**What and who**
- A battery toy robot that walks on the spot, swings its arms, plays tunes and lights up, for children of 3 and over.
- We sell it online as a gift. It has to work straight from a parcel and win the customer over in a short video.
- 200,000 a year.

**The dance**
- About one full dance cycle a second on a smooth table.
- Arms swing through 90°, legs through 24°.
- Lights on the face and body; recorded songs.
- A child may hold or repose a limb while it runs. Stripped drives are a main cause of returns.

**Size and power**
- At most 210 mm high, 185 mm wide and 120 mm deep with the arms forward, to suit our parcel.
- At most 400 g with cells.
- 4.5 V from ordinary AA cells (IEC LR6, up to 14.5 × 50.5 mm), behind a cover that needs a tool.
- Draws about 1.7 W; 5 hours of dancing on one set.

**Abuse and safety**
- EN 71-1: 850 mm drop, 110 N press on top of the head, 90 N pull and 0.34 N m twist on anything a child can grip.
- Feet spread by hand with 25 N: no damage.
- Doesn't fall over backward when tilted 10°.
- Indoor use.

**Money**
- Sells at about €25. Factory cost at most €6.50, boxed, without cells.

**Maker**
- A toy factory with moulding, assembly and decorating lines. Regular suppliers do pressing, wire forming, turning, die casting, sheet work, plating, extrusion, sewn goods, circuit boards, motors and hardware.

# The design

**What the dance and the child ask for**

The toy weighs about 3.3 N, which can stand up to 14 mm to one side of a hip. That is 0.05 N m. An arm of about 20 g acting 35 mm out needs 0.007 N m; I allow 0.015 with friction. These are small loads. A child's hand is the large one: 90 N on an arm, or 25 N at a sole about 53 mm below the hip, which is 1.3 N m.

**1. One motor for four limbs**

A geared motor in each limb would allow freer dancing. But three more size 130 motors add 50 g before any gears, and this robot comes to about 340 g against a limit of 400. They also cost money that €6.50 doesn't hold. One motor drives everything.

**2. Two sliding plates carry the dance**

Four connecting rods would need eight pinned ends. Instead, one crank moves two acetal plates up and down, each 2.5 mm thick. Each plate swings one arm and the opposite leg.
- The throw is 4 mm, and 0.4 mm of slot play can take 0.2 mm of it each way. The other 3.8 mm still swing a leg through 24.1° on an 18.4 mm lever, and an arm through 90° on a pin 3.8/sin 45° = 5.37 mm from its axis, before any play in the bearings. A 19 mm lever and a pin at 5.66 mm, which suit the full throw, would leave only 23.3° and 84°.
- At mid-stroke a plate carries 0.05/0.0184 + 0.015/0.00537 = 5.5 N, or 22 mN m at the crank.
- The throws stand 120° apart, so the two loads peak at 1.73 × 22 = 38 mN m; opposed throws would give 44. With friction I count on 60.
- Both plates run on the same four posts, in a depth of 5.15 mm.

**3. A motor standing up, and 116:1**

Laid fore and aft, the motor's can, tail and pinion need about 32 mm. Upright, it fits a gearbox 21.6 mm thick, leaving the back free for the cells. A crown gear turns the corner.
- 28/10 × 32/10 × 34/10 × 38/10 = 116. At 6,900 rpm the crank makes 60 turns a minute.
- The motor stalls at about 3 mN m. At 86% a stage, the crank gets 0.003 × 116 × 0.55 = 0.19 N m.
- A worm and one spur stage, at about 39% in all, would give 0.14, and 0.11 on cells at 3.6 V. That leaves hardly any room for a clutch.

**4. Something slips before something breaks**

- *Held leg:* a 19 N spring presses the last gear, whose ridges have 35° flanks, into a nylon ring. I estimate slip at 0.1 N m greased, between the working 0.06 and the stall at 0.19. At mid-stroke the foot then pushes with about 9 N.
- *Held arm:* a ball detent joins each arm to its crank and slips at an estimated 0.05 N m, over three times the working load. It clicks in again every 36°.
- *Held for long:* the controller stops a stalled motor after 2 s.

**5. Arms that can't be pulled out**

A screw at the end of the shoulder could work loose. Instead the arm's 12 mm sleeve has a 16 mm flange, trapped between the body halves. The sleeve section is 59 mm², so 90 N gives 1.5 MPa. The weaker place is the inner wall of the shoulder ball, which bends; a pull test must confirm it. A lug on the sleeve meets a stop at each end of 140° of hand travel. A second lug, on the arm's crank, keeps its pin from being turned out of the plate's fork.

**6. Legs and feet**

A free ankle would flop, and a rigid one would tilt the sole as far as the leg swings. So each foot hangs on a strut and a thin link, which sets its tilt.
- The strut is PC-ABS, stronger than the shells' ABS, because it takes the spread feet. Its main section is 14 × 4 mm.
- Two soft rollers under each sole let the feet move sideways.
- The soles tilt from −5.6° to 15.7° to the floor, so their sides are bevelled by 10.5° and stay 0.7 mm clear.
- The cells sit 21 mm behind the middle and pull the toy backward. A heel skid reaches 6 mm behind the rear roller.

**7. Cells, wires and lights**

Cells in the feet would lower the weight, but their wires would flex once a second. Three AA cells lie side by side in the back. The door has two hooks and one captive screw.

A 46 × 32 mm board in the head carries sound, lamp drivers and motor control. Battery, motor and belly wires go up through the neck. The shoulder lamps' wires pass through the hollow arm cranks. None enters a leg. Seven plugs let the head be opened and taken off for service.

**8. Shells coloured in the mould**

At 200,000 a year, moulds pay for every plastic piece. Body and head each part into front and rear, screwed from behind. Colour comes from separate trim mouldings, which saves masking and painting. Walls are 1.8 mm on body and head, and 1.6 mm on the limbs.

**How it is made**

- Shells, trim, limbs, gearbox halves: ABS, moulded; draft and half bores on the partings keep the tools simple.
- Leg struts: PC-ABS, moulded.
- Visor and lenses: polycarbonate, moulded, for clear and tinted light.
- Gears, cranks, sliders: acetal, moulded; gears are gated on a side face, clear of the teeth.
- Clutch ring: nylon, to slip on acetal. Rollers: TPE. Both moulded.
- Output shaft: cold headed steel, knurled and nickel plated.
- Contacts: stamped steel strip, nickel plated. Springs: coiled wire.
- Bought: motor, speaker, switch, LEDs, plugs, pins, detent balls, screws. The populated board comes from a board supplier.

**How it goes together**

1. Press pins into the rear gearbox half; lay in gears, motor and clutch; grease, close and screw.
2. Press on the crank, hang the finished legs, and add the sliders and four guide screws.
3. Close each upper arm round its crank, detent and lamp, and each forearm round its fist and disc.
4. Fit the contacts to the rear body and fold their lugs. Lay in the arms and screw on their keepers.
5. Lower in the gearbox while turning the arms, so that the forks' funnels gather their pins. Close the chest.
6. Put the head's rear on the neck, plug in the leads, and close the face.
7. Fit cells and door; test.

**Check against the brief**

The model doesn't yet have the zinc legs called for below: it still has the plastic struts and levers, and the pins, plates, crank and links that go with them.

- Size: met. About 189 mm high, 165 wide, 106 deep with an arm at full reach, against 210, 185 and 120.
- Mass: 340 g with cells, by estimate. The zinc legs asked for below add about 2 × 3.3 cm³ × 5.6 g/cm³ = 37 g. That makes 377 g, before any thicker pins or links, so it has to be weighed.
- Speed: about 60 a minute, to be tested; at 60 mN m peaks it dips to about 51.
- Arm swing: not shown. If friction beats the arm's weight, 0.4 mm of slot play leaves 90°, and 0.4 mm more in the shoulder and crank bearings can leave only 84°. Of the 0.015 N m allowed, friction has 0.008 and the weight 0.007, too close to call. The arm crank's pin must move in to 5.09 mm, and the stops with it. If the weight wins as drawn, it is about 97°, and the arm may touch its lower stop, which is only 0.5° further on; the crank doesn't press it there.
- Leg swing: not shown. It is 25.4°; where the load reverses, 0.4 mm of slot play takes 1.3°, which leaves 24.1°. Play of 0.25 mm at hip and crank can take 0.8° more, so the zinc lever must be 17.8 mm long.
- Lights and songs: met, with five LEDs and a voice chip.
- 4.5 V: met, by three 1.5 V cells. Cells of 14.5 × 50.5 mm fit: they need 2 × 14.8 + 14.5 = 44.1 of 44.6 mm across, and have 54.4 mm between contacts. Power: 4.5 × 0.37 = 1.7 W, to be tested.
- Five hours: needs 0.37 × 5 = 1.85 Ah, near what alkaline cells give; to be tested.
- Cover needs a tool: met, by its screw.
- Indoor use: met; greased plain bearings need no seals there.
- Held limbs: to be tested. A dry clutch may slip only at 0.16 N m, above the 0.15 that tired cells can give. The motor then stalls and the controller must act. A clutch that slips may not trip it, so the ridges' wear needs a long run too.
- Drop, head press, pull and twist on arms, head and trim, twist on the feet, and working straight from the parcel: to be tested.
- Feet spread with 25 N: to be tested; I expect yielding from 35 to 40 N.
- 90 N sideways on a foot: missed, for the same reason. A thicker leg would need wider openings in the body. So, for the child's safety, strut and lever must before release be die cast in zinc, over three times as strong as PC-ABS where 90/35 = 2.6 is needed, at the cost of about 37 of the 60 g in hand. Hip pins, plates, crank and their seats have to be worked out for 90 × 0.053 = 4.8 N m, the thin links for the same pull, and the leg pull tested.
- 10° backward tilt: to be tested.
- 200,000 a year: served by the moulds.
- Cost: not costed; it has to be worked out against €6.50 before release. One motor, moulded-in colour and plain plastic bearings serve it; zinc legs work against it.

The body should roll only about 3° each way, a modest sway; that is the price of feet that stay near the floor. Whether it passes for walking on the spot, also on video, is an open question to the buyer; if not, links and rollers must be rearranged for more lift.

design.py (build123d, millimetres) builds the pieces and their assembly, and ends with product, the parts list, where each made piece names the folder of its shop programs. Its other words: bodies: what moves as one, the first standing still; joins: how the copies of a body hold; joints: a tree, each at 0 in the pose drawn; holds_by: the pair that keeps a setting, or hand, or load; stops: copies that meet at the end of a range; loops: pins that close a linkage; couples: gears, screws, belts and cables; followers: pushed along until they touch; springs: their two ends; cables: drawn only; order: each copy with the way it comes from, and how far; show: about six seconds of the product at work; yearly: how many are made in a year; spec: the ratings, loads, sizes and flows of such a product; turn: leaves its place by turning; drives: what moves each axis. Part 1 of 3:

FILE: design.py
"""Dancing toy robot: one motor, a 116:1 gearbox and two sliders, each of which swings one arm and the opposite leg."""

import functools
import math

from build123d import *

# The robot faces -y; its left is +x. Head and torso pieces share the body's origin, arm pieces lie on the shoulder axis.

# ---- Moulding and fastening
WALL, LIMB_WALL, CASE_WALL = 1.8, 1.6, 1.5
DRAFT = 0.6
GAP = 0.15  # between mouldings
TIGHT, GLUE = 0.03, 0.1  # interference of press fits, play of glued ones
KNURL_RISE = 0.2  # a knurled pin is so much thicker over its knurl, which is drawn plain: it bites even in the widest hole that a mould gives
SEAM_W, SEAM_DEPTH = 0.6, 0.45  # panel lines
SHELL_SCREW, SHELL_SCREW_L, SHELL_PILOT, SHELL_BOSS = 2.6, 8, 2.1, 5.2
SCREW, SCREW_L, PILOT, BOSS, SCREW_HOLE, HEAD_ROOM = 2.3, 8, 1.8, 4.4, 2.6, 4.9
SMALL_SCREW, SHORT_SCREW_L, SMALL_PILOT, SMALL_HOLE = 2, 6, 1.6, 2.2
SHELL_JOINT_Y, SPIGOT, WELL_D, WELL_FLOOR, WELL_DRAFT = -5, 1, 5.5, 1.6, 0.8
PIN_D, PIN_BORE, GEAR_RUN = 2, 2.15, 0.1  # gears and their shaft run closer than the legs' pins

# ---- Head: rows of height, half width, half depth in front, half depth behind
HEAD_ROWS = [(109, 4, 4, 4), (111, 20, 19, 18), (116, 32, 31, 29), (122, 37.5, 36.5, 34), (131, 41.7, 40, 38.3), (144, 43.5, 41, 40),
             (158, 42.6, 39.7, 38.6), (169, 38, 35, 33), (177, 29.5, 26.5, 24.5), (182, 15, 13.3, 12.5), (183.3, 3, 2.7, 2.5)]
HEAD_FULL = {-1: 3.0, 1: 2.35}
NECK_Z = 116
NECK = [(21.5, 0), (20, 9), (12, 14)]  # a quarter of its plan
NECK_FLANGE = 2.2
HEAD_SCREWS = [(25, 171.5), (31, 123)]
VISOR = [(22.5, 123.5, 10), (32.8, 129, 10), (32.8, 154.3, 3), (27.2, 158.7, 2), (23.6, 168.3, 7), (10, 170, 30)]
VISOR_RIM_W, VISOR_RIM_H, VISOR_T, VISOR_FLANGE, MASK_T = 1.9, 0.8, 2.1, 0.8, 1.3
EYE_X, EYE_Z, EYE_W, EYE_H, EYE_BAR, EYE_SPLIT = 15, 147, 16, 15.2, 2.6, 1.4
EYE_PLATE_Y, EYE_PLATE_T, LIGHT_BOX_Y, LIGHT_BOX_SCREW_X = -33, 1.2, -22.4, 36.4
BROW_RIB_Z, BROW_RIB_L, PANEL_X = (172.6, 175.8, 179), 13, 12
BROW_PAD = [(17.6, 171), (27.4, 169.6), (28.2, 174.4), (20.5, 178.8), (16.4, 178.6)]
BROW_DOT, RIVET = (22.6, 174.2), (35, 144)
EAR_Z, EAR_X, EAR_D, EAR_STUB_D, EAR_GROOVE = 143.5, 43.5, 25.5, 17.6, 2.65
BAND_W, BAND_T, BAND_END_Z = 14, 2.2, 155
CREST_TOP, CREST_R, CREST_HALF, CREST_NOSE_Y, CREST_SWEEP, CREST_RIB_X = 188.5, 41.6, 9.5, -17, 81, 3
SPEAKER_Z, SPEAKER_Y, SPEAKER_D, SPEAKER_RIM, SPEAKER_SCREW_X = 145, 32, 28, 2.5, 16.6
SWITCH_Z, SWITCH_Y, SWITCH_SCREW_X, SWITCH_TRAVEL = 125, 26, 7.5, 3
BOARD_W, BOARD_H, BOARD_T, BOARD_Y, BOARD_Z, BOARD_HOLES = 46, 32, 1.6, 16, 148, (19.5, 12.5)
# JST plugs, one for each group of pieces: name, series, ways, place on the board. Only the three lamps' plugs are alike, and so are their sockets' circuits.
SOCKETS = {"J1": ("Battery", "PH", 2, -10.5, -12), "J2": ("Motor", "PH", 3, 9.5, -12), "J3": ("Switch", "PH", 4, -7.5, 12), "J4": ("Eye", "PH", 5, 7.5, 12),
           "J5": ("Lamp", "SH", 2, -1, -12), "J6": ("Lamp", "SH", 2, -18.8, -5.5), "J7": ("Lamp", "SH", 2, 18.8, -5.5)}
JST = {"PH": (2, 4.5, 6, 8), "SH": (1, 2.9, 4.25, 6.3)}  # pitch, the socket's depth and height, height with the plug in

# ---- Torso: rows as for the head
TORSO_ROWS = [(35.3, 3, 3.3, 3), (36.6, 12, 14, 12.5), (40.3, 22, 25, 22.5), (46, 30.3, 32.3, 29.5), (54, 36.5, 36.3, 33.8), (64, 39.7, 38.4, 36), (76, 40.6, 39, 36.8),
              (89, 40.1, 38.2, 36.2), (101, 38.4, 36.2, 34.3), (110, 35.9, 33.3, 31.6), (119, 31, 28.5, 27), (127, 20, 18.5, 17.5), (131, 4, 3.7, 3.5)]
TORSO_FULL = {-1: 2.55, 1: 2.3}
RELIEF = 0.7
BELT_Z = 51.5
APRON = [(45, 25), (45, BELT_Z), (29.5, BELT_Z, 1), (27, 54.5, 1), (22, 57.5, 2), (19.4, 63.5, 4), (18.8, 70.8, 1), (29.6, 94, 50), (30.2, 125)]
APRON_REAR, APRON_END_Y = [(45, 25), (45, BELT_Z), (26, BELT_Z, 1), (14, 31)], 15  # between the legs it ends in an upright step, which leaves no feather edge
BIB = [(16, 72, 17), (24.2, 97, 40), (25, 125)]
BIB_LINE = [(22.2, 118), (21.3, 103), (18.4, 91.5), (13, 90)]
BELLY_PANEL = [(15, 38.2, 1.5), (13.6, 50, 10), (9.6, 62, 3)]
BELLY_LENS = [(10.9, 41.2, 1.6), (8.6, 50, 10), (5.9, 57.2, 2)]
BELLY_FLUTES = [(0.9, 2.2), (2.7, 6.2)]  # x at the top and at the bottom
BELLY_LED_Z, BELLY_LED_Y, BELLY_SCREW, BELLY_EAR_Y, BELLY_EAR_T = 50, -30, (11.2, 52.6), -29.4, 1.8
VENT_X, VENT_Z, VENT_L, VENT_H = 33, (87.4, 91.8, 96.2), 5.4, 2.7
CHEST_Z, CHEST_Y, CHEST_D, DISH_D, DISH_TILT = 91.3, -36, 18.6, 29, 7
HIP_DISC, HIP_DISC_D, HIP_DISC_YAW, PEG_D, PEG_L = (28, -29.8, 66.7), 13.2, 38, 3, 7
TORSO_SCREWS = [(33, 80.5), (13.5, 46.5)]
SHOULDER_Z, COLLAR_X, JOURNAL_D, THRUST_X = 98.5, 43.6, 12, 35
ARM_FLANGE_X, ARM_FLANGE_R, ARM_STOPS = (39.9, 41.6), 8, (-30, 110)  # the stops as the forearm's pitch
KEEPER_AT, KEEPER_Y, KEEPER_POST, KEEPER_T = (32.5, 88.3), -7.8, 4.2, 2
LEG_OPENING_X, BLADE_SLOT_Z = 16.3, 55

# ---- Battery well for three IEC LR6 (AA) cells
CELL_D, CELL_L, CELL_PITCH, CELL_Y, CELL_Z = 14.3, 50.3, 14.8, 21, 79.5
WELL_HALF_W, WELL_HALF_L, WELL_Y = 22.3, 28, 13.7
DOOR_T, DOOR_LEDGE, DOOR_SCREW_Z, DOOR_SEAT_Y, HOOK_X, HOOK_W, HOOK_T = 1.3, 0.8, 46, 25, 17.4, 5.4, 1.5
RETAINER_D, RETAINER_T = 4.5, 0.4
STRIP_T, TAB_W, PLATE_W, LUG_W, LUG_BEND_R, BRIDGE_LUG_L, END_LUG_L = 0.3, 7, 7.6, 3.3, 0.3, 1.8, 3.4
CONTACT_SLOT_H, CONTACT_RIB_H = 3, 0.5
CELL_SPRING_WIRE, CELL_SPRING_D, CELL_SPRING_COILS, CELL_SPRING_FREE = 0.45, 5.2, 3, 8  # 5 N on each cell

# ---- Gearbox
MODULE, BACKLASH, SHIFT = 0.5, 0.1, 0.3  # backlash comes off the teeth; with all play taken up, each mesh keeps a contact ratio over 1
PINION_TEETH, CROWN_TEETH, SECOND_TEETH, THIRD_TEETH, OUTPUT_TEETH = 10, 28, 32, 34, 38
CRANK_AT, CROWN_AT, THIRD_BEARING = (0, 78), (13.5, 71.8), 244
MOTOR_Z, MOTOR_L, MOTOR_W, MOTOR_T, MOTOR_NOSE_D, MOTOR_TAIL_D, MOTOR_SHAFT_L = 87, 25, 20, 15, 6, 10, 9.5  # size 130
MOTOR_LUG_X, MOTOR_LUG_Y = 4.2, -5.4
CASE_FRONT_Y, CASE_REAR_Y = -11, 7.6
CASE = [(-23.6, 70), (-12, 58), (2, 55.7), (11, 55.7), (16, 61), (23.8, 69), (23.8, 112.1), (-4.5, 112.1), (-4.5, 103), (-23.6, 103)]
CASE_SCREWS, CASE_MOUNT = [(-17.5, 79), (-12, 93), (-0.6, 106)], (28.8, 70)
CROWN_SPAN, SECOND_SPAN, THIRD_SPAN, OUTPUT_SPAN = (4.5, -5), (1.3, -7), (-1.5, -8.8), (-5.8, -8.3)  # rear and front end of each gear
WHEEL_W, GEAR_HUB_D, GEAR_POST_D, GEAR_PIN_L = 2, 3.8, 4, 18
SHAFT_D, SHAFT_SPAN, SHAFT_COLLAR_Y, SHAFT_COLLAR_D = 3, (9, -18), 5.2, 5.6
# The clutch slips at 0.1 N m greased (friction 0.15, with the gear's drag in its mesh and bore), 0.07 at 0.1 and 0.16 dry at 0.3
CLUTCH_D, CLUTCH_HUB_D, CLUTCH_TEETH, CLUTCH_TOOTH_R, CLUTCH_TOOTH_H, CLUTCH_FLANK = 10.4, 6, 6, (3, 4.8), 0.6, 35
CLUTCH_HUB_GROWTH = 0.1  # the nylon hub is a journal, and is moulded so much under size: it grows on the knurl and in damp air
SPRING_WIRE, SPRING_D, SPRING_COILS, SPRING_FREE = 0.7, 5.2, 6, 16  # 19 N seated
THROW, THROWS_APART, ECCENTRIC_D, CRANK_PIN_D = 4, 120, 18, 4
LEVER_T, LEVER_Y, SLIDER_T, SLIDER_Y = 3, -12.9, 2.5, {1: -16.2, -1: -18.85}  # rear faces; the left slider lies behind the right one
GUIDE_X, GUIDE_Z, FORK_X, FORK_T = 18, (72, 100), 25.7, 3.2
DRIVE_PIN_D, LEVER_PIN_D, RUN = 3, 5, 0.2

# ---- Arms: x from the robot's middle, origin on the shoulder axis, forearm level
ARM_MID, ARM_SWING, UPPER_ARM_L, UPPER_ARM_DROP = 22, 48.2, 21, 40  # the forearm's pitch at mid-stroke, and its swing each way, of which slot play leaves 45; the upper arm's drop at pitch 0
ARM_RANGE = (ARM_MID - ARM_SWING, ARM_MID + ARM_SWING)
ARM_PIN_R = THROW / math.sin(math.radians(ARM_SWING))  # at mid-stroke the pin lies straight ahead of the axis
# A lug on the back of each arm crank meets a stop 5 degrees past each end of the swing, so that a hand can't turn the pin out of its fork
STOP_LUG_AT, STOP_LUG_D, STOP_LUG_X, STOP_RIB_T = 7.45, 4, 34.3, 1.3
FORK_OVERRUN = 2.5  # the fork's straight flanks run on so far past the pin at the ends of the swing
BALL_X, BALL_ROWS = 44, [(45.6, 13.6), (52, 16), (58, 15), (63, 10.6), (65.4, 5.2)]
BALL_FLOOR_X, BALL_FLOOR_R, BALL_SCREW_X = 46, 9, 57  # beyond that radius the floor slopes up, and keeps a whole wall behind the step outside
# Each arm sits on its crank by a ball detent: it slips at 0.05 N m, three times the working torque, and clicks in again every 36 degrees
ARM_SHAFT_D, STAR_X, STAR_R, NOTCH_R, NOTCHES, DETENT_X, DETENT_D = 8, (46.4, 51.2), 5.8, 4.1, 10, 49.4, 4
DETENT_WIRE, DETENT_SPRING_D, DETENT_COILS, DETENT_FREE, DETENT_FITTED = 0.5, 3.8, 4, 5.9, 4.8
POD, POD_R, POD_PEAK, POD_LEAN, POD_FACE, POD_FACE_TILT = (70.5, 18), 11.3, 14, 36, 5.5, 24
LAMP_AT, LAMP_D, LAMP_FLANGE_D, LAMP_FLANGE_T = (70.7, 17.8), 16.6, 18.6, 1.2
ELBOW_X, ELBOW_D, TENON, TENON_END_X = 60.2, 11, 4.6, 71.5
FOREARM_Y = -UPPER_ARM_L * math.cos(math.radians(UPPER_ARM_DROP))
FOREARM_Z = -UPPER_ARM_L * math.sin(math.radians(UPPER_ARM_DROP))
# rows of y, middle in x, half width, half height
FOREARM_ROWS = [(-58, 70, 1, 2.2), (-56.5, 69.5, 3, 7), (-52, 68, 6.4, 11.2), (-44, 66.5, 10.4, 13.5), (-32, 66, 13, 14.3),
                (-21, 66, 12, 13.5), (-13, 67.5, 7.8, 10.8), (-8, 69, 3.6, 6.5), (-6.3, 69.5, 1, 2)]
FRONT_SCOOP = [(45, -36), (57, -37.6, 12), (67.6, -41.5, 9), (70.4, -54, 12), (70.6, -66), (45, -66)]
REAR_SCOOP = [(45, -22.6), (63.5, -21.4, 7), (68.8, -9, 12), (69.4, 0), (45, 0)]
ELBOW_CONE = [(-26, 7, 11), (-17, 7.8, 8.8), (-9.4, 7.5, 7.7)]  # y, half width, half height
WRIST, WRIST_H = [(59.5, -33), (59.5, -50.8, 1.5), (68, -56.8, 1.5), (71.4, -56.8, 2), (71.4, -33)], {1: 11.2, -1: 9.8}
FOREARM_SCREW, FOREARM_DIMPLE, ARM_DISC_Y, ARM_DISC_X, ARM_DISC_D, ARM_DISC_STUB_D = (66.5, -32), (60.2, -30.5), -29.5, 76.8, 17, 11
FOREARM_PAD = (69.4, -26.4)
FINGERS = [(68.2, -52.6), (68.2, -56.2, 1.2), (60.6, -61.4, 9), (52, -58, 1), (52.8, -55, 1), (59.6, -57.4, 5), (63, -54.6, 2), (63.2, -52.6)]
FINGERS_SHORT = (0.4, 0, 0.4, 2.2)
FINGER_H, FINGER_TOP, THUMB_X, THUMB_Y, THUMB_TOP = 4.15, 9.2, (63.3, 67.8), (-51, -43.6), 18.4

# ---- Legs: the left one as it stands, in x and z
HIP, LINK_PIVOT, HIP_PIN_D, HUB_D, HUB_Y = (24, 58), (31, 58), 3, 8, 3.5
LEVER_L, LEVER_DROP = 18.4, 2.5  # short enough for 24 degrees less slot play; at mid-stroke its pin lies so far under the hip
HIP_PIN_Y, HIP_PIN_L, LINK_PIN_Y, LINK_PIN_L, END_PLAY = 10.6, 40, 7.9, 30, 0.4  # rear ends and lengths
STRUT_HALF_D, STRUT_T, LINK_HALF_D, LINK_T, EYE_D, ANKLE_PIN_L = 7, 4, 2, 3, 5.2, 14
STRUT_BENDS, LINK_BENDS = [(23.8, 40), (23.2, 32)], [(30.2, 44), (29.6, 32.5)]
FOOT_X, FOOT_TILT = 32, 6  # at mid-stroke; both legs are of one length, so the right foot stands as high as the left
# Foot: origin under the collar; rows of height, middle in y, half width, half length
FOOT_ROWS = [(-3, -9, 23.7, 36.3), (1.4, -9, 23.5, 36), (9, -9, 22.3, 34.2), (16.6, -8.5, 18.6, 28.9), (22.3, -7.5, 12.6, 19.9), (25.1, -6.6, 5.7, 9.2), (25.8, -6.4, 1.2, 2)]
SOLE_T, FOOT_SEAMS = 1.4, (-16.5, 17)
SOLE_HALF_W, SOLE_FLAT_X, SOLE_BEVEL = 22.4, 19.9, 10.5  # the feet tilt from -5.6 to 15.7 degrees to the floor; bevelled, the sole's sides stay 0.7 clear of it
COLLAR_MID, COLLAR_TOP, COLLAR_SLOPE, COLLAR_BASE, COLLAR_RIM, COLLAR_OPENING = -2, 30.5, 18, (13.6, 13), (10, 10.6), (-11.1, 4.7)
ANKLE, LINK_FOOT, ANKLE_RIB_Y = (-14, 12), (8.5, 12), 3.3
FOOT_SCREWS, FOOT_JOINT_Z = [(-8, -19), (5, 12.6)], 6
ROLLER_X, ROLLER_Y, ROLLER_D, ROLLER_W, ROLLER_PIN_L = -9.9, (-31, 14), 12, 5, 16
SKID_Y, SKID_GAP = (20.8, 22.8), 0.25  # a heel skid just over the floor keeps it from falling backward at 10 degrees

CRANK_POSE = 242
CRANK_THROWS = {1: CRANK_POSE, -1: CRANK_POSE + THROWS_APART}  # the eccentric for the left slider, the pin for the right one
SLIDER_POSE = {hand: THROW * math.sin(math.radians(angle)) for hand, angle in CRANK_THROWS.items()}


# ---- Features
DIRECTION = {"x": Vector(1, 0, 0), "y": Vector(0, 1, 0), "z": Vector(0, 0, 1)}


def sin(degrees):
    return math.sin(math.radians(degrees))


def cos(degrees):
    return math.cos(math.radians(degrees))


def tan(degrees):
    return math.tan(math.radians(degrees))


def polar(centre, radius, angle):
    return centre[0] + radius * cos(angle), centre[1] + radius * sin(angle)


def bearing(a, b):
    return math.degrees(math.atan2(b[1] - a[1], b[0] - a[0]))


def meet(a, ra, b, rb):
    """The point ra from a and rb from b, left of the way from a to b."""
    d = math.dist(a, b)
    return polar(a, ra, bearing(a, b) + math.degrees(math.acos((ra**2 + d**2 - rb**2) / (2 * ra * d))))


def spot(axis, u, v, t):
    """u, v are (y, z) for axis x, (x, z) for y and (x, y) for z; t lies along the axis."""
    return Vector({"x": (t, u, v), "y": (u, t, v), "z": (u, v, t)}[axis])


def both(points):
    """Places on the left and on the right."""
    return [(hand * p[0], *p[1:]) for p in points for hand in (1, -1)]


def mirrored(half):
    """A symmetric outline from its left half."""
    return [*half, *((-p[0], *p[1:]) for p in reversed(half))]


def rectangle(u0, u1, v0, v1):
    return [(u0, v0), (u1, v0), (u1, v1), (u0, v1)]


def around(centre, w, h):
    return rectangle(centre[0] - w / 2, centre[0] + w / 2, centre[1] - h / 2, centre[1] + h / 2)


def stripe(line, width):
    """The outline of a bent line of that width."""
    ways = [bearing(a, b) for a, b in zip(line, line[1:])]
    turns = [(a, a + (b - a + 180) % 360 - 180) for a, b in zip([ways[0], *ways], [*ways, ways[-1]])]
    left, right = ([polar(p, side * width / 2 / cos((b - a) / 2), (a + b) / 2 + 90) for p, (a, b) in zip(line, turns)] for side in (1, -1))
    return right + left[::-1]


def contour(axis, points, t, radius=0, inset=0):
    """A closed outline of lines and corner arcs; a point's third number is its own radius."""
    if sum(a[0] * b[1] - b[0] * a[1] for a, b in zip(points, [*points[1:], points[0]])) < 0:
        points = points[::-1]
    corners = []
    for a, p, b in zip([points[-1], *points], points, [*points[1:], points[0]]):
        way = bearing(a, p)
        turn = (bearing(p, b) - way + 180) % 360 - 180
        r, inward = p[2] if len(p) > 2 else radius, way + turn / 2 + 90
        r = r and max(r - math.copysign(1, turn) * inset, 0.15)
        tip, reach = polar(p, inset / cos(turn / 2), inward), r * abs(tan(turn / 2))
        arc = [polar(tip, -reach, way), polar(tip, math.copysign(r / cos(turn / 2) - r, turn), inward), polar(tip, reach, way + turn)]
        corners.append([spot(axis, *q, t) for q in (arc if r else [tip])])
    edges = []
    for here, there in zip(corners, [*corners[1:], corners[0]]):
        edges += [Edge.make_three_point_arc(*here)] if len(here) == 3 else []
        edges.append(Edge.make_line(here[-1], there[0]))
    return Wire(edges)


def pad(axis, points, start, end, radius=0, draft=0, inset=0):
    """An outline extruded along an axis: true size at start, narrowing by the draft toward end."""
    first = contour(axis, points, start, radius, inset)
    if not draft:
        return Solid.extrude(Face(first), DIRECTION[axis] * (end - start))
    return Solid.make_loft([first, contour(axis, points, end, radius, inset + abs(end - start) * tan(draft))], ruled=True)


def post(axis, centre, d, start, end, draft=0):
    """A round boss or hole: d across at start, narrowing by the draft toward end."""
    plane, length = Plane(spot(axis, *centre, start), z_dir=DIRECTION[axis] * (end - start)), abs(end - start)
    solid = Solid.make_cone(d / 2, d / 2 - length * tan(draft), length, plane) if draft else Solid.make_cylinder(d / 2, length, plane)
    return solid.rotate(Axis(plane.origin, plane.z_dir), 17)  # its seam lies off the parting planes


def turned(axis, centre, profile, radius=0, seam=107):
    """A profile of (radius, place along the axis) revolved."""
    across, flip = {"x": ("z", True), "y": ("z", False), "z": ("y", False)}[axis]
    face = Face(contour(across, [(p[1], p[0], *p[2:]) if flip else p for p in profile], 0, radius))
    line = Axis((0, 0, 0), DIRECTION[axis])
    return Solid.revolve(face.rotate(line, seam), 360, line).translate(spot(axis, *centre, 0))


def beyond(origin, normal, size=400):
    """All that lies on one side of a plane."""
    plane = Plane(origin, z_dir=normal)
    return Solid.make_box(size, size, size / 2, plane.shift_origin(plane.from_local_coords((-size / 2, -size / 2, 0))))


def above(z, side, rise):
    """All above a level that rises (1) or falls (-1) by the draft from the parting toward that side."""
    return beyond((0, 0, z), (0, -side * rise * tan(DRAFT), 1))


def egg(axis, rows, full, inset=0, seam=1, sections=15):
    """A loft through rows (place along the axis, middle u, middle v, half u, half v); full: 2 is an ellipse, 3 nearly square."""
    t0, t1, most_u, most_v = rows[0][0], rows[-1][0], max(r[3] for r in rows), max(r[4] for r in rows)
    steps = [0]
    for a, b in zip(rows, rows[1:]):
        steps.append(steps[-1] + math.dist((a[0], *a[3:]), (b[0], *b[3:])))
    steps = [s / steps[-1] for s in steps]
    sizes = Edge.make_spline([Vector(r[0], r[3], r[4]) for r in rows], parameters=steps)
    middles = Edge.make_spline([Vector(r[0], r[1], r[2]) for r in rows], parameters=steps)
    corner, wires = 2 ** (-1 / full), []
    ring = [(0, 1), (-corner, corner), (-1, 0), (-corner, -corner), (0, -1), (corner, -corner), (1, 0), (corner, corner)]
    for k in range(sections):
        (t, half_u, half_v), (_, u, v) = (curve.geom_adaptor().Value(k / (sections - 1)).Coord() for curve in (sizes, middles))
        t += inset * (t0 + t1 - 2 * t) / (t1 - t0)
        points = [spot(axis, u + seam * a * half_u * (1 - inset / most_u), v + seam * b * half_v * (1 - inset / most_v), t) for a, b in ring]
        wires.append(Wire([Edge.make_spline(points, periodic=True, parameters=list(range(9)))]))
    return Solid.make_loft(wires)


@functools.cache
def head_skin(side, inset=0):
    """The head's outside, or a surface that far inside it; side -1 is the front, 1 the rear."""
    return egg("z", [(z, 0, 0, w, front if side < 0 else rear) for z, w, front, rear in HEAD_ROWS], HEAD_FULL[side], inset, -side)


@functools.cache
def torso_skin(side, inset=0):
    return egg("z", [(z, 0, 0, w, front if side < 0 else rear) for z, w, front, rear in TORSO_ROWS], TORSO_FULL[side], inset, -side)


@functools.cache
def forearm_skin(side, inset=0):
    """Side 1 is the top half, -1 the bottom; z = 0 is their parting."""
    return egg("y", [(y, x, 0, w, h) for y, x, w, h in FOREARM_ROWS], 2.25, inset, -side, 13)


@functools.cache
def foot_skin(inset=0):
    return egg("z", [(z, 0, y, w, l) for z, y, w, l in FOOT_ROWS], 2.25, inset, 1, 10)


def one(shapes):
    """Several features as one tool."""
    first, *rest = shapes
    return Compound((first.fuse(*rest) if rest else first).solids())


def common(shape, *others):
    for other in others:
        shape = Compound([solid for part in shape.solids() for solid in (part.intersect(other) or ShapeList()).solids()])
    return shape


def less(shape, *others):
    return Compound(Compound(shape.solids()).cut(*others).solids())


def mirror_of(part):
    with BuildPart() as other:
        add(part)
        mirror(about=Plane.YZ, mode=Mode.REPLACE)
    return other.part


def screw_boss(at):
    """On a front shell: a boss whose end is a spigot for the rear shell."""
    return post("y", at, SHELL_BOSS, SHELL_JOINT_Y + SPIGOT, -45, -DRAFT)


def screw_well(at):
    """On a rear shell: the tube round a sunk screw."""
    return post("y", at, WELL_D + 2.4, SHELL_JOINT_Y, 45, -WELL_DRAFT)


def well_end(at):
    """Where the tube stands out of the rear shell."""
    return post("y", at, WELL_D + 2.2, SHELL_JOINT_Y, 1, -1.5)


def well_bore(at, grow=0):
    return post("y", at, WELL_D + 2 * grow, SHELL_JOINT_Y + SPIGOT + WELL_FLOOR - grow, 45, -WELL_DRAFT)


def well_holes(at):
    return [well_bore(at), post("y", at, SHELL_SCREW + 0.3, SHELL_JOINT_Y, 0), post("y", at, SHELL_BOSS + 0.2, SHELL_JOINT_Y + SPIGOT, SHELL_JOINT_Y - 1, -2)]


def pilot(axis, at, mouth, floor, d=PILOT):
    """A cored hole for a tapping screw, with a lead-in; it has its size halfway along the thread."""
    way, r = math.copysign(1, floor - mouth), d / 2 + 2.5 * tan(DRAFT)
    return turned(axis, at, [(0, mouth - way), (r + 0.3, mouth - way), (r + 0.3, mouth), (r, mouth + way * 0.3), (r - abs(floor - mouth) * tan(DRAFT), floor), (0, floor)])


def pin_hole(axis, at, d, mouth, floor, drafted=0, lead=0.3):
    """A straight hole with a lead-in; a deep one is drafted over its first part."""
    way, r = math.copysign(1, floor - mouth), d / 2 + drafted * tan(DRAFT)
    taper = [(d / 2, mouth + way * (drafted + 0.3))] if drafted else []
    return turned(axis, at, [(0, mouth - way * 0.01), (r + lead + 0.01, mouth - way * 0.01), (r, mouth + way * lead), *taper, (d / 2, floor), (0, floor)])


def pin_end(axis, at, d, mouth, floor):
    """A drafted blind hole that steadies a pin's free end."""
    return pin_hole(axis, at, d + RUN, mouth, floor, abs(floor - mouth) - 1.5, 0.6)


def coil_spring(wire, d, fitted):
    with BuildPart() as spring:
        with BuildSketch():
            Circle(d / 2)
            Circle(d / 2 - wire, mode=Mode.SUBTRACT)
        extrude(amount=fitted)
    return spring.part


def neck_plan(grow=0):
    half = [(x + grow, y + (grow if y else 0)) for x, y in NECK]
    return mirrored([(x, -y) for x, y in half[:0:-1]] + half)


# ---- Head
def head_room(side, inset=WALL):
    return common(head_skin(side, inset), above(NECK_Z + inset, side, 1))


def visor_window(inset=0):
    return pad("y", mirrored(VISOR), -25, -45, draft=DRAFT, inset=inset - 0.1)


def visor_flange(grow=0):
    return visor_window(-VISOR_FLANGE - grow)


def head_openings():
    """The neck hole, and each ear cup's hole with a flat seat for its flange."""
    seat = EAR_X - EAR_GROOVE + 0.08
    return [pad("z", neck_plan(GAP), NECK_Z - 2, NECK_Z + WALL + 0.6, 3), post("x", (0, EAR_Z), EAR_STUB_D + 2 * GAP, -50, 50), post("x", (0, EAR_Z), EAR_STUB_D + 3.2, -seat, seat)]


def floor_ties(side):
    """In front, ribs from the lower screw bosses to the floor; behind, the wells merge with floor and wall."""
    x, z = HEAD_SCREWS[1]
    tie = around((x - 1.5, z - 4.5), 1.2, 6) if side < 0 else [(x - 3, z), (x, z + 3), (45, z + 3), (45, NECK_Z - 2), (x - 3, NECK_Z - 2)]
    return [pad("y", [(hand * u, v) for u, v in tie], SHELL_JOINT_Y if side < 0 else -1, side * 40, draft=-DRAFT) for hand in (1, -1)]


def brow_reliefs():
    """What is sunk into the forehead, cheeks and chin."""
    lines = [stripe([(PANEL_X - 0.9, 168), (PANEL_X - 0.9, 171), (PANEL_X, 172.6), (PANEL_X - 0.6, 181.4)], SEAM_W), around((PANEL_X + 0.3, 120), SEAM_W, 12)]
    tab = [(RIVET[0] - 4, RIVET[1] - 2.3), (RIVET[0] + 2.5, RIVET[1] - 2.3, 2.1), (RIVET[0] + 2.5, RIVET[1] + 2.3, 2.1), (RIVET[0] - 4, RIVET[1] + 2.3)]
    left = [*(pad("y", line, -5, -45) for line in lines), less(pad("y", BROW_PAD, -5, -45, 1.6), post("y", BROW_DOT, 5.4, 0, -50)),
            less(pad("y", tab, -5, -45), post("y", RIVET, 3.2, 0, -50)), post("y", RIVET, 1.3, -5, -45)]
    return Compound([solid for tool in left for solid in (*tool.solids(), *tool.mirror(Plane.YZ).solids())])


@functools.cache
def make_head_front():
    ears = both([(LIGHT_BOX_SCREW_X, EYE_Z)])
    with BuildPart() as shell:
        add(common(head_skin(-1), beyond((0, 0, 0), (0, -1, 0)), above(NECK_Z, -1, 1)))
        add(less(brow_reliefs(), head_skin(-1, SEAM_DEPTH)), mode=Mode.SUBTRACT)
        add(common(one([pad("y", around((0, z), BROW_RIB_L, 1.7), -8, -45, 0.8) for z in BROW_RIB_Z]), head_skin(-1, -0.5)))
        bosses = [*map(screw_boss, both(HEAD_SCREWS)), *floor_ties(-1), *(post("y", at, BOSS, LIGHT_BOX_Y, -45, -DRAFT) for at in ears)]
        add(less(head_room(-1), *bosses), mode=Mode.SUBTRACT)
        add([visor_window(-GAP), *head_openings()], mode=Mode.SUBTRACT)
        gate_room = pad("y", around((0, VISOR[-1][1]), 5, 2.8), -25, -45, draft=DRAFT)
        add(common(one([visor_flange(0.1), gate_room]), head_skin(-1, 1)), mode=Mode.SUBTRACT)
        add([pilot("y", at, SHELL_JOINT_Y + SPIGOT, -24, SHELL_PILOT) for at in both(HEAD_SCREWS)], mode=Mode.SUBTRACT)
        add([pilot("y", at, LIGHT_BOX_Y, LIGHT_BOX_Y - 5.3, SMALL_PILOT) for at in ears], mode=Mode.SUBTRACT)
    return shell.part


def board_posts():
    return [(hand * BOARD_HOLES[0], BOARD_Z + up * BOARD_HOLES[1]) for hand in (1, -1) for up in (1, -1)]


def head_rear_windows():
    """Sound slots and the switch's slot."""
    slots = [pad("y", around((x, SPEAKER_Z - 1), 1.7, 17 - abs(x) * 0.8), 34, 45, 0.8) for x in (-8, -4, 0, 4, 8)]
    return [*slots, pad("y", around((0, SWITCH_Z), 4 + SWITCH_TRAVEL, 3.8), 28, 45, 0.5, -DRAFT)]


@functools.cache
def make_head_rear():
    clamps, switch = both([(SPEAKER_SCREW_X, SPEAKER_Z)]), both([(SWITCH_SCREW_X, SWITCH_Z)])
    rim, r = SPEAKER_Y - SPEAKER_RIM, SPEAKER_D / 2
    with BuildPart() as shell:
        add(common(head_skin(1), beyond((0, 0, 0), (0, 1, 0)), above(NECK_Z, 1, 1)))
        # speaker seat, posts for board and switch
        inside = [turned("y", (0, SPEAKER_Z), [(r + GAP + 0.08, rim + 0.3), (r + 1.35, rim + 0.3), (r + 1.75, 45), (r - 1.1, 45), (r - 0.7, SPEAKER_Y), (r + GAP, SPEAKER_Y)]),
                  *(post("y", at, BOSS, rim, 45, -DRAFT) for at in clamps), *(post("y", at, BOSS, SWITCH_Y, 45, -DRAFT) for at in switch),
                  *(post("y", at, BOSS, BOARD_Y, 45, -DRAFT) for at in board_posts()), *floor_ties(1), *map(screw_well, both(HEAD_SCREWS))]
        add(less(head_room(1), *inside), mode=Mode.SUBTRACT)
        add([well_end(at) for at in both(HEAD_SCREWS)])
        add([hole for at in both(HEAD_SCREWS) for hole in well_holes(at)], mode=Mode.SUBTRACT)
        add([*head_openings(), *head_rear_windows()], mode=Mode.SUBTRACT)
        add([*(pilot("y", at, rim, rim + 6.6) for at in clamps), *(pilot("y", at, SWITCH_Y, SWITCH_Y + 6.3, SMALL_PILOT) for at in switch),
             *(pilot("y", at, BOARD_Y, 32) for at in board_posts())], mode=Mode.SUBTRACT)
    return shell.part


@functools.cache
def make_visor():
    with BuildPart() as visor:
        add(common(visor_window(), head_skin(-1, -VISOR_RIM_H)))
        add(less(pad("y", mirrored(VISOR), -25, -45, inset=VISOR_RIM_W), head_skin(-1)), mode=Mode.SUBTRACT)
        add(common(visor_flange(), head_skin(-1, 1.04)))
        add(head_skin(-1, VISOR_T), mode=Mode.SUBTRACT)
    return visor.part


def eye_bars(start, end, draft=0, inset=0):
    """Each eye is an upper and a lower bracket."""
    w, h, gap = EYE_W / 2, EYE_H / 2, EYE_SPLIT / 2
    bracket = mirrored([(w, h, 3.8), (w, gap), (w - EYE_BAR, gap), (w - EYE_BAR, h - EYE_BAR, 1.3)])
    return [pad("y", [(x + p[0], EYE_Z + up * p[1], *p[2:]) for p in bracket], start, end, draft=draft, inset=inset) for x in (EYE_X, -EYE_X) for up in (1, -1)]


@functools.cache
def make_eye_mask():
    with BuildPart() as mask:
        add(common(visor_flange(), head_skin(-1, VISOR_T + GAP)))
        posts = [post("y", at, 2.6, EYE_PLATE_Y, -45, -1) for at in both([(EYE_X, EYE_Z)])]
        add(less(head_skin(-1, VISOR_T + MASK_T), *posts), mode=Mode.SUBTRACT)
        add(eye_bars(-30, -45, inset=-0.08), mode=Mode.SUBTRACT)
    return mask.part


EYE_PLATE = around((0, EYE_Z), 2 * EYE_X + EYE_W + 3, EYE_H + 3)


@functools.cache
def make_eye_lens():
    with BuildPart() as lens:
        add(pad("y", EYE_PLATE, EYE_PLATE_Y, EYE_PLATE_Y + EYE_PLATE_T, 5))
        add(common(one(eye_bars(EYE_PLATE_Y, -45, 0.8)), head_skin(-1, VISOR_T + 0.3)))
    return lens.part


LED_D = {"eye": 5, "lamp": 3}


def make_light_box():
    rear = LIGHT_BOX_Y + 1.4
    with BuildPart() as box:
        with BuildSketch(Plane.XZ.offset(-rear)):
            with Locations((0, EYE_Z)):
                RectangleRounded(2 * EYE_X + EYE_W + 4, EYE_H + 4, 5)
                RectangleRounded(2 * LIGHT_BOX_SCREW_X + 4.8, 8.4, 2)
        extrude(amount=1.4)
        add(pad("y", EYE_PLATE, LIGHT_BOX_Y, EYE_PLATE_Y + EYE_PLATE_T, 5, DRAFT, -0.1))
        # gussets carry a push on the visor to the screws
        slope = pad("z", mirrored([(LIGHT_BOX_SCREW_X + 1, rear), (LIGHT_BOX_SCREW_X + 1, LIGHT_BOX_Y - 0.2), (EYE_X + EYE_W / 2, LIGHT_BOX_Y - 8)]), EYE_Z - 5, EYE_Z + 5)
        add([common(pad("y", around((0, EYE_Z + up * 3.35), 80, 1.5), LIGHT_BOX_Y, LIGHT_BOX_Y - 9, draft=DRAFT), slope) for up in (1, -1)])
        add(pad("y", EYE_PLATE, LIGHT_BOX_Y, EYE_PLATE_Y, 5, -DRAFT, 1.2), mode=Mode.SUBTRACT)
        for at in both([(EYE_X, EYE_Z)]):
            add(post("y", at, LED_D["eye"] + 2.4, LIGHT_BOX_Y, LIGHT_BOX_Y - 2, 2))
            add(pin_hole("y", at, LED_D["eye"] + GLUE, rear, LIGHT_BOX_Y - 3), mode=Mode.SUBTRACT)
        add([post("y", at, SMALL_HOLE, rear, LIGHT_BOX_Y) for at in both([(LIGHT_BOX_SCREW_X, EYE_Z)])], mode=Mode.SUBTRACT)
    return box.part


def crest_body(side, inset=0):
    """A ridge of trapezoid section: level over the brow, an arc down the back."""
    top, half, deep = CREST_TOP - inset, CREST_HALF - inset * 0.45, 12
    section = mirrored([(half + deep * 0.85, top - deep), (half, top, 1.2)])
    if side < 0:
        return common(pad("y", section, 0, -30, draft=DRAFT), beyond((0, CREST_NOSE_Y + inset * 1.9, CREST_TOP), (0, cos(20), -sin(20))))
    return Solid.revolve(Face(contour("y", section, 0)), CREST_SWEEP - inset * 2, Axis((0, 0, CREST_TOP - CREST_R), (-1, 0, 0)))


def crest_room(side, inset=LIMB_WALL):
    return common(crest_body(side, inset), beyond((0, 31 - inset, 0), (0, -1, 0)))


def crest_recess():
    """The sunk panel in the crest's nose."""
    panel = mirrored([(CREST_HALF + 6.4, CREST_TOP - 10), (CREST_HALF - 0.8, CREST_TOP - 1.3, 0.8)])
    return common(pad("y", panel, -10, -30, draft=-2, inset=0.3), beyond((0, CREST_NOSE_Y + 1.5, CREST_TOP), (0, -cos(20), sin(20))))


def headband_half(side):
    """Band and crest part where the head does, and each half stays on its shell."""
    with BuildPart() as trim:
        add(common(pad("x", rectangle(0, side * BAND_W / 2, BAND_END_Z - 3, CREST_TOP), -50, 50), head_skin(side, -BAND_T)))
        add(common(crest_body(side), above(BAND_END_Z, side, 1)))
        ribs = [pad("y", rectangle(x - 0.5, x + 0.5, BAND_END_Z, CREST_TOP), -side, side * 32, draft=-DRAFT) for x in (CREST_RIB_X, -CREST_RIB_X)]  # they prop the crest on the head
        add([less(crest_room(side), *ribs), crest_recess()], mode=Mode.SUBTRACT)
        add([head_skin(side, -GLUE), post("x", (0, EAR_Z), EAR_D + 2 * GAP, -50, 50)], mode=Mode.SUBTRACT)
    return trim.part


def make_headband_front():
    return headband_half(-1)


def make_headband_rear():
    return headband_half(1)


def make_ear_cup():
    """Along z, standing on the head's side."""
    r, stub = EAR_D / 2, EAR_STUB_D / 2
    with BuildPart() as cup:
        add(turned("z", (0, 0), [(0, 7.1), (1.1, 7.1), (1.3, 7.7), (7.7, 7.7, 0.5), (7.9, 6.2), (9.5, 6.1, 0.8), (9.8, 4), (r - 1.2, 3.6, 1.2), (r, 0),
                                 (stub, 0), (stub, -EAR_GROOVE), (stub + 1.4, -EAR_GROOVE), (stub + 1.3, -EAR_GROOVE - 1.3),
                                 (stub - 1.3, -EAR_GROOVE - 1.3), (stub - 1.5, 3.6), (6, 5.6), (0, 5.6)]))
    return cup.part


# ---- Torso
def torso_room(side, inset=WALL):
    return less(torso_skin(side, inset), above(NECK_Z - 0.1 - inset, side, -1))


def neck(side):
    """Half of the neck: a tube through the head's floor and a flange over it."""
    flange = less(common(pad("z", neck_plan(NECK_FLANGE), NECK_Z, NECK_Z + 6, 4), above(NECK_Z + WALL + 0.1, side, 1)), above(NECK_Z + 2 * WALL + 0.3, side, -1))
    return one([pad("z", neck_plan(), NECK_Z - 1, NECK_Z + WALL + 1, 3), *flange.solids()])


def neck_bore(inset=WALL):
    return pad("z", neck_plan(), NECK_Z - 4, NECK_Z + 8, 3, inset=inset)


def on_shoulders(profile, side):
    """A ring round both shoulder axes."""
    ring = turned("x", (0, SHOULDER_Z), profile, seam=90 + side * 90)
    return [ring, ring.mirror(Plane.YZ)]


def collars(side):
    return on_shoulders([(0, 33), (12.5, 33), (12.5, 40.8, 0.8), (10.3, 41), (10.2, COLLAR_X - 0.15, 0.4), (0, COLLAR_X + 0.3)], side)


def shoulder_bearings(side):
    """Flats inside the shell, beside the arm cranks' discs."""
    return [pad("y", rectangle(hand * (THRUST_X + 0.05), hand * 45, SHOULDER_Z - 9.6, SHOULDER_Z + 9.6), -side, side * 30, draft=-DRAFT) for hand in (1, -1)]


def shoulder_bores(side):
    """Two journals, and between them a chamber for the arm's flange."""
    r, chamber = JOURNAL_D / 2 + GAP, ARM_FLANGE_R + 0.3
    return on_shoulders([(0, 30), (r, 30), (r, THRUST_X + 1.7), (chamber, THRUST_X + 1.9), (chamber, ARM_FLANGE_X[1] + 0.1), (r, ARM_FLANGE_X[1] + 0.3), (r, 46), (0, 46)], side)


def shoulder_stops():
    """A wedge at the back of each chamber; the lug on the arm takes up half the circle."""
    half = (180 - ARM_STOPS[1] + ARM_STOPS[0]) / 2
    wedge = [polar((0, SHOULDER_Z), r, angle) for r, angle in ((5, -half), (9.6, -half), (9.6, half), (5, half))]
    return [less(pad("x", wedge, hand * (THRUST_X + 1), hand * (ARM_FLANGE_X[0] - 0.35)), post("x", (0, SHOULDER_Z), JOURNAL_D + 0.6, -50, 50)) for hand in (1, -1)]


def leg_openings(side):
    """For the strut, and a short upright slot for the link beside it."""
    strut = [(LEG_OPENING_X, 30), (40, 30), (40, 45), (31, 51), (19.5, 47), (LEG_OPENING_X, 42.5)]
    blade = rectangle(27, 42, 40, BLADE_SLOT_Z)
    left = [pad("y", strut, -side, side * (STRUT_HALF_D + 0.7), draft=1), pad("y", blade, -side, side * (LINK_HALF_D + 0.5))]
    return [*left, *(tool.mirror(Plane.YZ) for tool in left)]


def torso_half(side, apron, *band):
    """The outer form that front and rear share, with the raised apron."""
    raised = common(one([pad("y", mirrored(apron), -side, side * 50), *band]), torso_skin(side, -RELIEF))
    body = less(one([torso_skin(side), *raised.solids(), *collars(side)]), above(NECK_Z - 0.1, side, -1))
    return common(one([*body.solids(), *neck(side).solids()]), beyond((0, 0, 0), (0, side, 0)))


def hip_seat(hand, back=0):
    """All in front of a hip disc's slanted seat."""
    return beyond((hand * HIP_DISC[0], HIP_DISC[1] + back, HIP_DISC[2]), (hand * sin(HIP_DISC_YAW), -cos(HIP_DISC_YAW), 0))


def hip_recess(hand, grow=0):
    return common(post("y", (hand * HIP_DISC[0], HIP_DISC[2]), HIP_DISC_D + 2 * GAP + 2 * grow, -15, -50, -DRAFT * bool(grow)), hip_seat(hand, 1.3 * grow))


def chest_dish(grow=0):
    """A shallow cone round the chest dome's seat."""
    cone = turned("y", (0, 0), [(0, grow), (CHEST_D / 2 + 1 + grow / 3, grow), (DISH_D / 2 + 3 + grow / 3, grow - 2.4), (DISH_D / 2 + 3 + grow / 3, -9), (0, -9)])
    cone = cone.rotate(Axis.X, -DISH_TILT).translate((0, CHEST_Y - 1.3, CHEST_Z))
    return [cone, post("y", (0, CHEST_Z), CHEST_D + 2 * GAP + 2 * grow, CHEST_Y + grow, -45, -1)]


def belly_window(inset=0):
    return pad("y", mirrored(BELLY_LENS), -20, -45, draft=DRAFT, inset=inset - 0.1)

@functools.cache
def make_torso_front():
    pegs = [((0, CHEST_Z), CHEST_Y), *((at, HIP_DISC[1]) for at in both([HIP_DISC[::2]]))]
    hip_end, link_end = LEVER_Y - LEVER_T - 0.3, -LINK_HALF_D - 0.3
    with BuildPart() as shell:
        add(torso_half(-1, APRON))
        panels = [pad("y", mirrored(BIB), -10, -50), pad("y", mirrored(BELLY_PANEL), -10, -50)]
        add(less(common(one(panels), torso_skin(-1, -2 * RELIEF)), above(NECK_Z - 0.1, -1, -1)))
        lines = [*(stripe([(hand * x, z) for x, z in BIB_LINE], SEAM_W) for hand in (1, -1)), around((0, 75), SEAM_W, 8)]
        add(less(one([pad("y", line, -20, -50) for line in lines]), torso_skin(-1, SEAM_DEPTH - 2 * RELIEF)), mode=Mode.SUBTRACT)
        vents = [pad("y", around(at, VENT_L, VENT_H), -12, -45, 1.2) for at in both([(VENT_X, z) for z in VENT_Z])]
        add(less(one(vents), torso_skin(-1, SEAM_DEPTH)), mode=Mode.SUBTRACT)
        gate_room = pad("y", around((0, CHEST_Z - CHEST_D / 2), 1.8, 1.4), CHEST_Y, -45)  # under the dome, for the stub of its gate
        add([*chest_dish(), gate_room, hip_recess(1), hip_recess(-1)], mode=Mode.SUBTRACT)
        # bosses for screws, pegs and the legs' pins
        inside = [*map(screw_boss, both(TORSO_SCREWS)), *shoulder_bearings(-1), *chest_dish(WALL), hip_recess(1, 1.4), hip_recess(-1, 1.4),
                  *(post("y", at, PEG_D + 2.6, y + PEG_L, -45, -DRAFT) for at, y in pegs), *(post("y", at, BOSS, BELLY_EAR_Y, -45, -DRAFT) for at in both([BELLY_SCREW])),
                  *(post("y", at, HIP_PIN_D + 2.8, hip_end, -45, -DRAFT) for at in both([HIP])), *(post("y", at, PIN_D + 3, link_end, -45, -DRAFT) for at in both([LINK_PIVOT]))]
        add(less(torso_room(-1), *inside), mode=Mode.SUBTRACT)
        add([neck_bore(), *shoulder_bores(-1), *leg_openings(-1), belly_window(-GAP)], mode=Mode.SUBTRACT)
        add([*(pilot("y", at, SHELL_JOINT_Y + SPIGOT, -22 if at[1] > 60 else -25, SHELL_PILOT) for at in both(TORSO_SCREWS)),
             *(pilot("y", at, BELLY_EAR_Y, BELLY_EAR_Y - 5, SMALL_PILOT) for at in both([BELLY_SCREW])),
             *(pin_hole("y", at, PEG_D + GLUE, y + PEG_L, y - 4, PEG_L - 3.2) for at, y in pegs),
             *(pin_end("y", at, HIP_PIN_D, hip_end, HIP_PIN_Y - HIP_PIN_L - END_PLAY) for at in both([HIP])),
             *(pin_end("y", at, PIN_D, link_end, LINK_PIN_Y - LINK_PIN_L - END_PLAY) for at in both([LINK_PIVOT]))], mode=Mode.SUBTRACT)
    return shell.part


BATTERY_WELL = around((0, CELL_Z), 2 * WELL_HALF_W, 2 * WELL_HALF_L)
DOOR_TOP = CELL_Z + WELL_HALF_L + 1.4
DOOR = mirrored([(4.4, DOOR_SCREW_Z - 4.4, 4), (4.4, CELL_Z - WELL_HALF_L - DOOR_LEDGE, 0.8), (WELL_HALF_W + DOOR_LEDGE, CELL_Z - WELL_HALF_L - DOOR_LEDGE, 1.5), (WELL_HALF_W + DOOR_LEDGE, DOOR_TOP, 1.5)])


def battery_well(grow=0):
    return pad("y", BATTERY_WELL, WELL_Y - grow, 45, 1, -DRAFT, -grow)


def door_pocket(grow=0):
    return post("y", (0, DOOR_SCREW_Z), HEAD_ROOM + 2.6 + 2 * grow, DOOR_SEAT_Y - grow, 45, -1)


def hook_slots():
    """Through the well's floor and upper wall, up to the shell's inside; the ledge is cut away over them."""
    slots = [pad("y", rectangle(x - HOOK_W / 2 - 0.2, x + HOOK_W / 2 + 0.2, DOOR_TOP - 2.2, DOOR_TOP + 2.4), 32, WELL_Y - 3, draft=-DRAFT) for x in (HOOK_X, -HOOK_X)]
    return less(one(slots), less(above(DOOR_TOP + 0.2, 1, 0), torso_skin(1, WALL + 0.03)))


def at_well_ends(shape):
    """A feature at the top of the well, and the same turned over to the bottom."""
    return [shape, shape.rotate(Axis((0, 0, CELL_Z), (0, 1, 0)), 180)]


def lug_slots(grow=0):
    """Through the well's floor, for the lugs of all four contacts."""
    slots = [rectangle(x - LUG_W / 2 - 0.4, x + LUG_W / 2 + 0.4, CELL_Z + CONTACT_HALF_L - 1.2, CELL_Z + CONTACT_HALF_L) for x in (CELL_PITCH / 2, -CELL_PITCH / 2)]
    return [tool for slot in slots for tool in at_well_ends(pad("y", slot, WELL_Y - grow / 2, WELL_Y - 3, draft=-2, inset=-grow))]


def contact_slots():
    """Each contact's tab lies on a low rib, between two ribs with a lip; longer ribs back the plates at each cell."""
    wall, ribs = CELL_Z + WELL_HALF_L, []
    edge, lip = (TAB_W + RUN) / 2, -CONTACT_RIB_H - STRIP_T - 0.1
    hook = [(edge, 0.5), (edge, lip), (edge - 1, lip), (edge - 1, lip - 0.9), (edge + 1.1, lip - 0.9), (edge + 1.1, 0.5)]
    for x in (CELL_PITCH / 2, -CELL_PITCH / 2):
        for outline in (hook, [(-u, v) for u, v in hook], rectangle(-1.3, 1.3, -CONTACT_RIB_H, 0.5)):
            ribs += at_well_ends(pad("y", [(x + u, wall + v) for u, v in outline], WELL_Y - 0.5, WELL_Y + CONTACT_SLOT_H))
    for x in (1.6 - CELL_PITCH, 0, CELL_PITCH - 1.6):
        ribs += at_well_ends(pad("y", rectangle(x - 0.7, x + 0.7, wall - CONTACT_RIB_H, wall + 0.5), WELL_Y - 0.5, CELL_Y + 2.6, draft=DRAFT))
    return ribs


def keeper_posts(start, end):
    """A square post under each shoulder; it stands out past the parting."""
    return [pad("y", around(at, KEEPER_POST, KEEPER_POST), start, end, 0.6, -DRAFT, (KEEPER_Y - start) * tan(DRAFT)) for at in both([KEEPER_AT])]


def crank_stops():
    """The lug of each arm crank swings between the keeper's post and this rib, which lies as far over the axis as the post under it."""
    face = 2 * SHOULDER_Z - KEEPER_AT[1] - KEEPER_POST / 2
    return [pad("y", rectangle(hand * KEEPER_AT[0], hand * 45, face, face + STOP_RIB_T), KEEPER_Y, 45, draft=-DRAFT) for hand in (1, -1)]


@functools.cache
def make_torso_rear():
    with BuildPart() as shell:
        add(torso_half(1, APRON_REAR, pad("y", rectangle(-30, 30, 25, BELT_Z), -1, APRON_END_Y)))
        inside = [*map(screw_well, both(TORSO_SCREWS)), *shoulder_bearings(1), battery_well(WALL), door_pocket(1.6), post("y", (0, DOOR_SCREW_Z), BOSS + 0.4, DOOR_SEAT_Y - 8.6, 45, -DRAFT),
                  *(post("y", at, BOSS, CASE_REAR_Y + CASE_WALL, 45, -DRAFT) for at in both([CASE_MOUNT])), *keeper_posts(-1, 45), *crank_stops(),
                  *(pad("y", rectangle(hand * (KEEPER_AT[0] + 1.6), hand * 45, KEEPER_AT[1] + 0.4, KEEPER_AT[1] + 1.7), -1, 45, draft=-DRAFT) for hand in (1, -1))]
        add(less(torso_room(1), *inside), mode=Mode.SUBTRACT)
        add([*map(well_end, both(TORSO_SCREWS)), *keeper_posts(KEEPER_Y, 0)])
        add(less(pad("y", DOOR, 20, 45, inset=-0.25), torso_skin(1, DOOR_T)), mode=Mode.SUBTRACT)
        dividers = [pad("y", around((x, CELL_Z), 1.4, 36), WELL_Y - 0.5, WELL_Y + 3.6, draft=2) for x in (CELL_PITCH / 2, -CELL_PITCH / 2)]
        add([less(battery_well(), *contact_slots(), *dividers), door_pocket()], mode=Mode.SUBTRACT)
        add([post("y", (0, DOOR_SCREW_Z), RETAINER_D + 0.3, DOOR_SEAT_Y - RETAINER_T, DOOR_SEAT_Y + 1), pilot("y", (0, DOOR_SCREW_Z), DOOR_SEAT_Y - RETAINER_T, DOOR_SEAT_Y - 7.4)], mode=Mode.SUBTRACT)
        add([hook_slots(), *lug_slots()], mode=Mode.SUBTRACT)
        add([neck_bore(), *shoulder_bores(1), *leg_openings(1), *(hole for at in both(TORSO_SCREWS) for hole in well_holes(at))], mode=Mode.SUBTRACT)
        add(shoulder_stops())
        add([*(pilot("y", at, CASE_REAR_Y + CASE_WALL, 25) for at in both([CASE_MOUNT])), *(pilot("y", at, KEEPER_Y, 6) for at in both([KEEPER_AT]))], mode=Mode.SUBTRACT)
    return shell.part


def make_arm_keeper():
    """Lies in front of the arm crank's disc, and keeps the arm in the rear shell's half journal until the chest is on. Two ribs straddle its post."""
    half, cheek = KEEPER_POST / 2 + 0.2, (KEEPER_POST + RUN) / 2
    with BuildPart() as keeper:
        add(pad("y", rectangle(-half, half, -cheek - 1.2, SHOULDER_Z - KEEPER_AT[1] + 2.5), -KEEPER_T, 0, 0.5, DRAFT))
        for up in (1, -1):
            add(pad("x", [(-0.1, up * cheek), (0.6, up * cheek), (1, up * (cheek + 0.4)), (1, up * (cheek + 1.1)), (-0.1, up * (cheek + 1.1))], 0.5 - half, half - 0.5))
        add(post("y", (0, 0), SCREW_HOLE, -KEEPER_T, 0), mode=Mode.SUBTRACT)
    return keeper.part


@functools.cache
def make_battery_door():
    at = (0, DOOR_SCREW_Z)
    with BuildPart() as door:
        add(common(pad("y", DOOR, 20, 45), torso_skin(1)))
        keep = [post("y", at, HEAD_ROOM + 2.3, DOOR_SEAT_Y, 45, -1), *(pad("y", around((0, CELL_Z + up * 13), 34, 1.2), CELL_Y + CELL_D / 2 + 0.3, 45, draft=-DRAFT) for up in (1, -1))]
        add(less(torso_skin(1, DOOR_T - 0.04), *keep), mode=Mode.SUBTRACT)
        for x in (HOOK_X, -HOOK_X):
            root = common(pad("y", rectangle(x - HOOK_W / 2, x + HOOK_W / 2, DOOR_TOP - HOOK_T, DOOR_TOP), 20, 45), torso_skin(1, 0.6))
            hook = common(pad("y", rectangle(x - HOOK_W / 2, x + HOOK_W / 2, DOOR_TOP - HOOK_T, DOOR_TOP + 1.55), 20, 45), torso_skin(1, WALL + 0.15))
            add(less(one([*root.solids(), *hook.solids()]), torso_skin(1, WALL + GAP + HOOK_T)))
        add([post("y", at, HEAD_ROOM, DOOR_SEAT_Y + 1.3, 45, -1), post("y", at, SCREW_HOLE, 20, 30)], mode=Mode.SUBTRACT)
    return door.part


CONTACT_HALF_L = WELL_HALF_L - CONTACT_RIB_H
CELL_SPRING_FITTED = 2 * (CONTACT_HALF_L - STRIP_T) - CELL_L
PLATE_Y = CELL_Y - WELL_Y
# A tab, and over it a plate that reaches to one cell or to two. Under the tab a lug passes through the well's floor, and is folded over behind it.
CONTACT_TAB = [(TAB_W / 2 - 0.4, 0), (TAB_W / 2, 0.5), (TAB_W / 2, PLATE_Y - PLATE_W / 2)]
CONTACT_PLATE = [((CELL_PITCH + PLATE_W) / 2, PLATE_Y + up * PLATE_W / 2, 3) for up in (-1, 1)]
BRIDGE_CONTACT = mirrored(CONTACT_TAB + CONTACT_PLATE)
END_CONTACT = [*CONTACT_TAB, *CONTACT_PLATE, (-1, PLATE_Y + PLATE_W / 2, 1), *((-u, v) for u, v in CONTACT_TAB[::-1])]
LUG_HOLE_END, LUG_HOLE_D = 1.7, 1.2  # the end contacts' solder eye


def battery_contact(outline, lug_l):
    """The lug is lug_l long beyond its bend."""
    back, tip = -WALL - STRIP_T, -LUG_BEND_R - lug_l
    lug = [(0.1, 0), (-WALL, 0, LUG_BEND_R), (-WALL, tip), (back, tip), (back, STRIP_T, LUG_BEND_R + STRIP_T), (0.1, STRIP_T)]
    with BuildPart() as contact:
        add([pad("z", outline, 0, STRIP_T), pad("x", lug, -LUG_W / 2, LUG_W / 2)])
    return contact.part


def make_bridge_contact():
    return battery_contact(BRIDGE_CONTACT, BRIDGE_LUG_L)


def make_end_contact():
    with BuildPart() as contact:
        add(battery_contact(END_CONTACT, END_LUG_L))
        add(post("y", (0, LUG_HOLE_END - LUG_BEND_R - END_LUG_L), LUG_HOLE_D, -1, -4), mode=Mode.SUBTRACT)
    return contact.part


def make_cell_spring():
    return coil_spring(CELL_SPRING_WIRE, CELL_SPRING_D, CELL_SPRING_FITTED)


def make_chest_dome():
    """Along z, standing on its seat: a ribbed ring round a lens-shaped button."""
    r = CHEST_D / 2
    with BuildPart() as dome:
        add(turned("z", (0, 0), [(0, 6.7), (3, 6.7, 8), (5.4, 5.2), (5.5, 4.7), (5.9, 5), (r - 0.1, 3.2, 1), (r, 0), (r - 1.5, 0), (r - 1.6, 2.2), (4.6, 3.7), (2.8, 4.9), (PEG_D / 2 + 0.1, 4.9),
                                 (PEG_D / 2, 0), (PEG_D / 2, 0.9 - PEG_L), (PEG_D / 2 - 0.4, 0.5 - PEG_L), (0, 0.5 - PEG_L)]))
        groove = pad("y", [(6, 4.6), (r, 2.9), (r, 7), (6, 7)], -0.25, 0.25)
        with PolarLocations(0, 12, 15):
            add(groove, mode=Mode.SUBTRACT)
    return dome.part


def hip_disc_level(height):
    """All in front of a plane that far over the hip disc's seat; the peg points to +y."""
    return beyond((0, -height / cos(HIP_DISC_YAW), 0), (sin(HIP_DISC_YAW), -cos(HIP_DISC_YAW), 0))
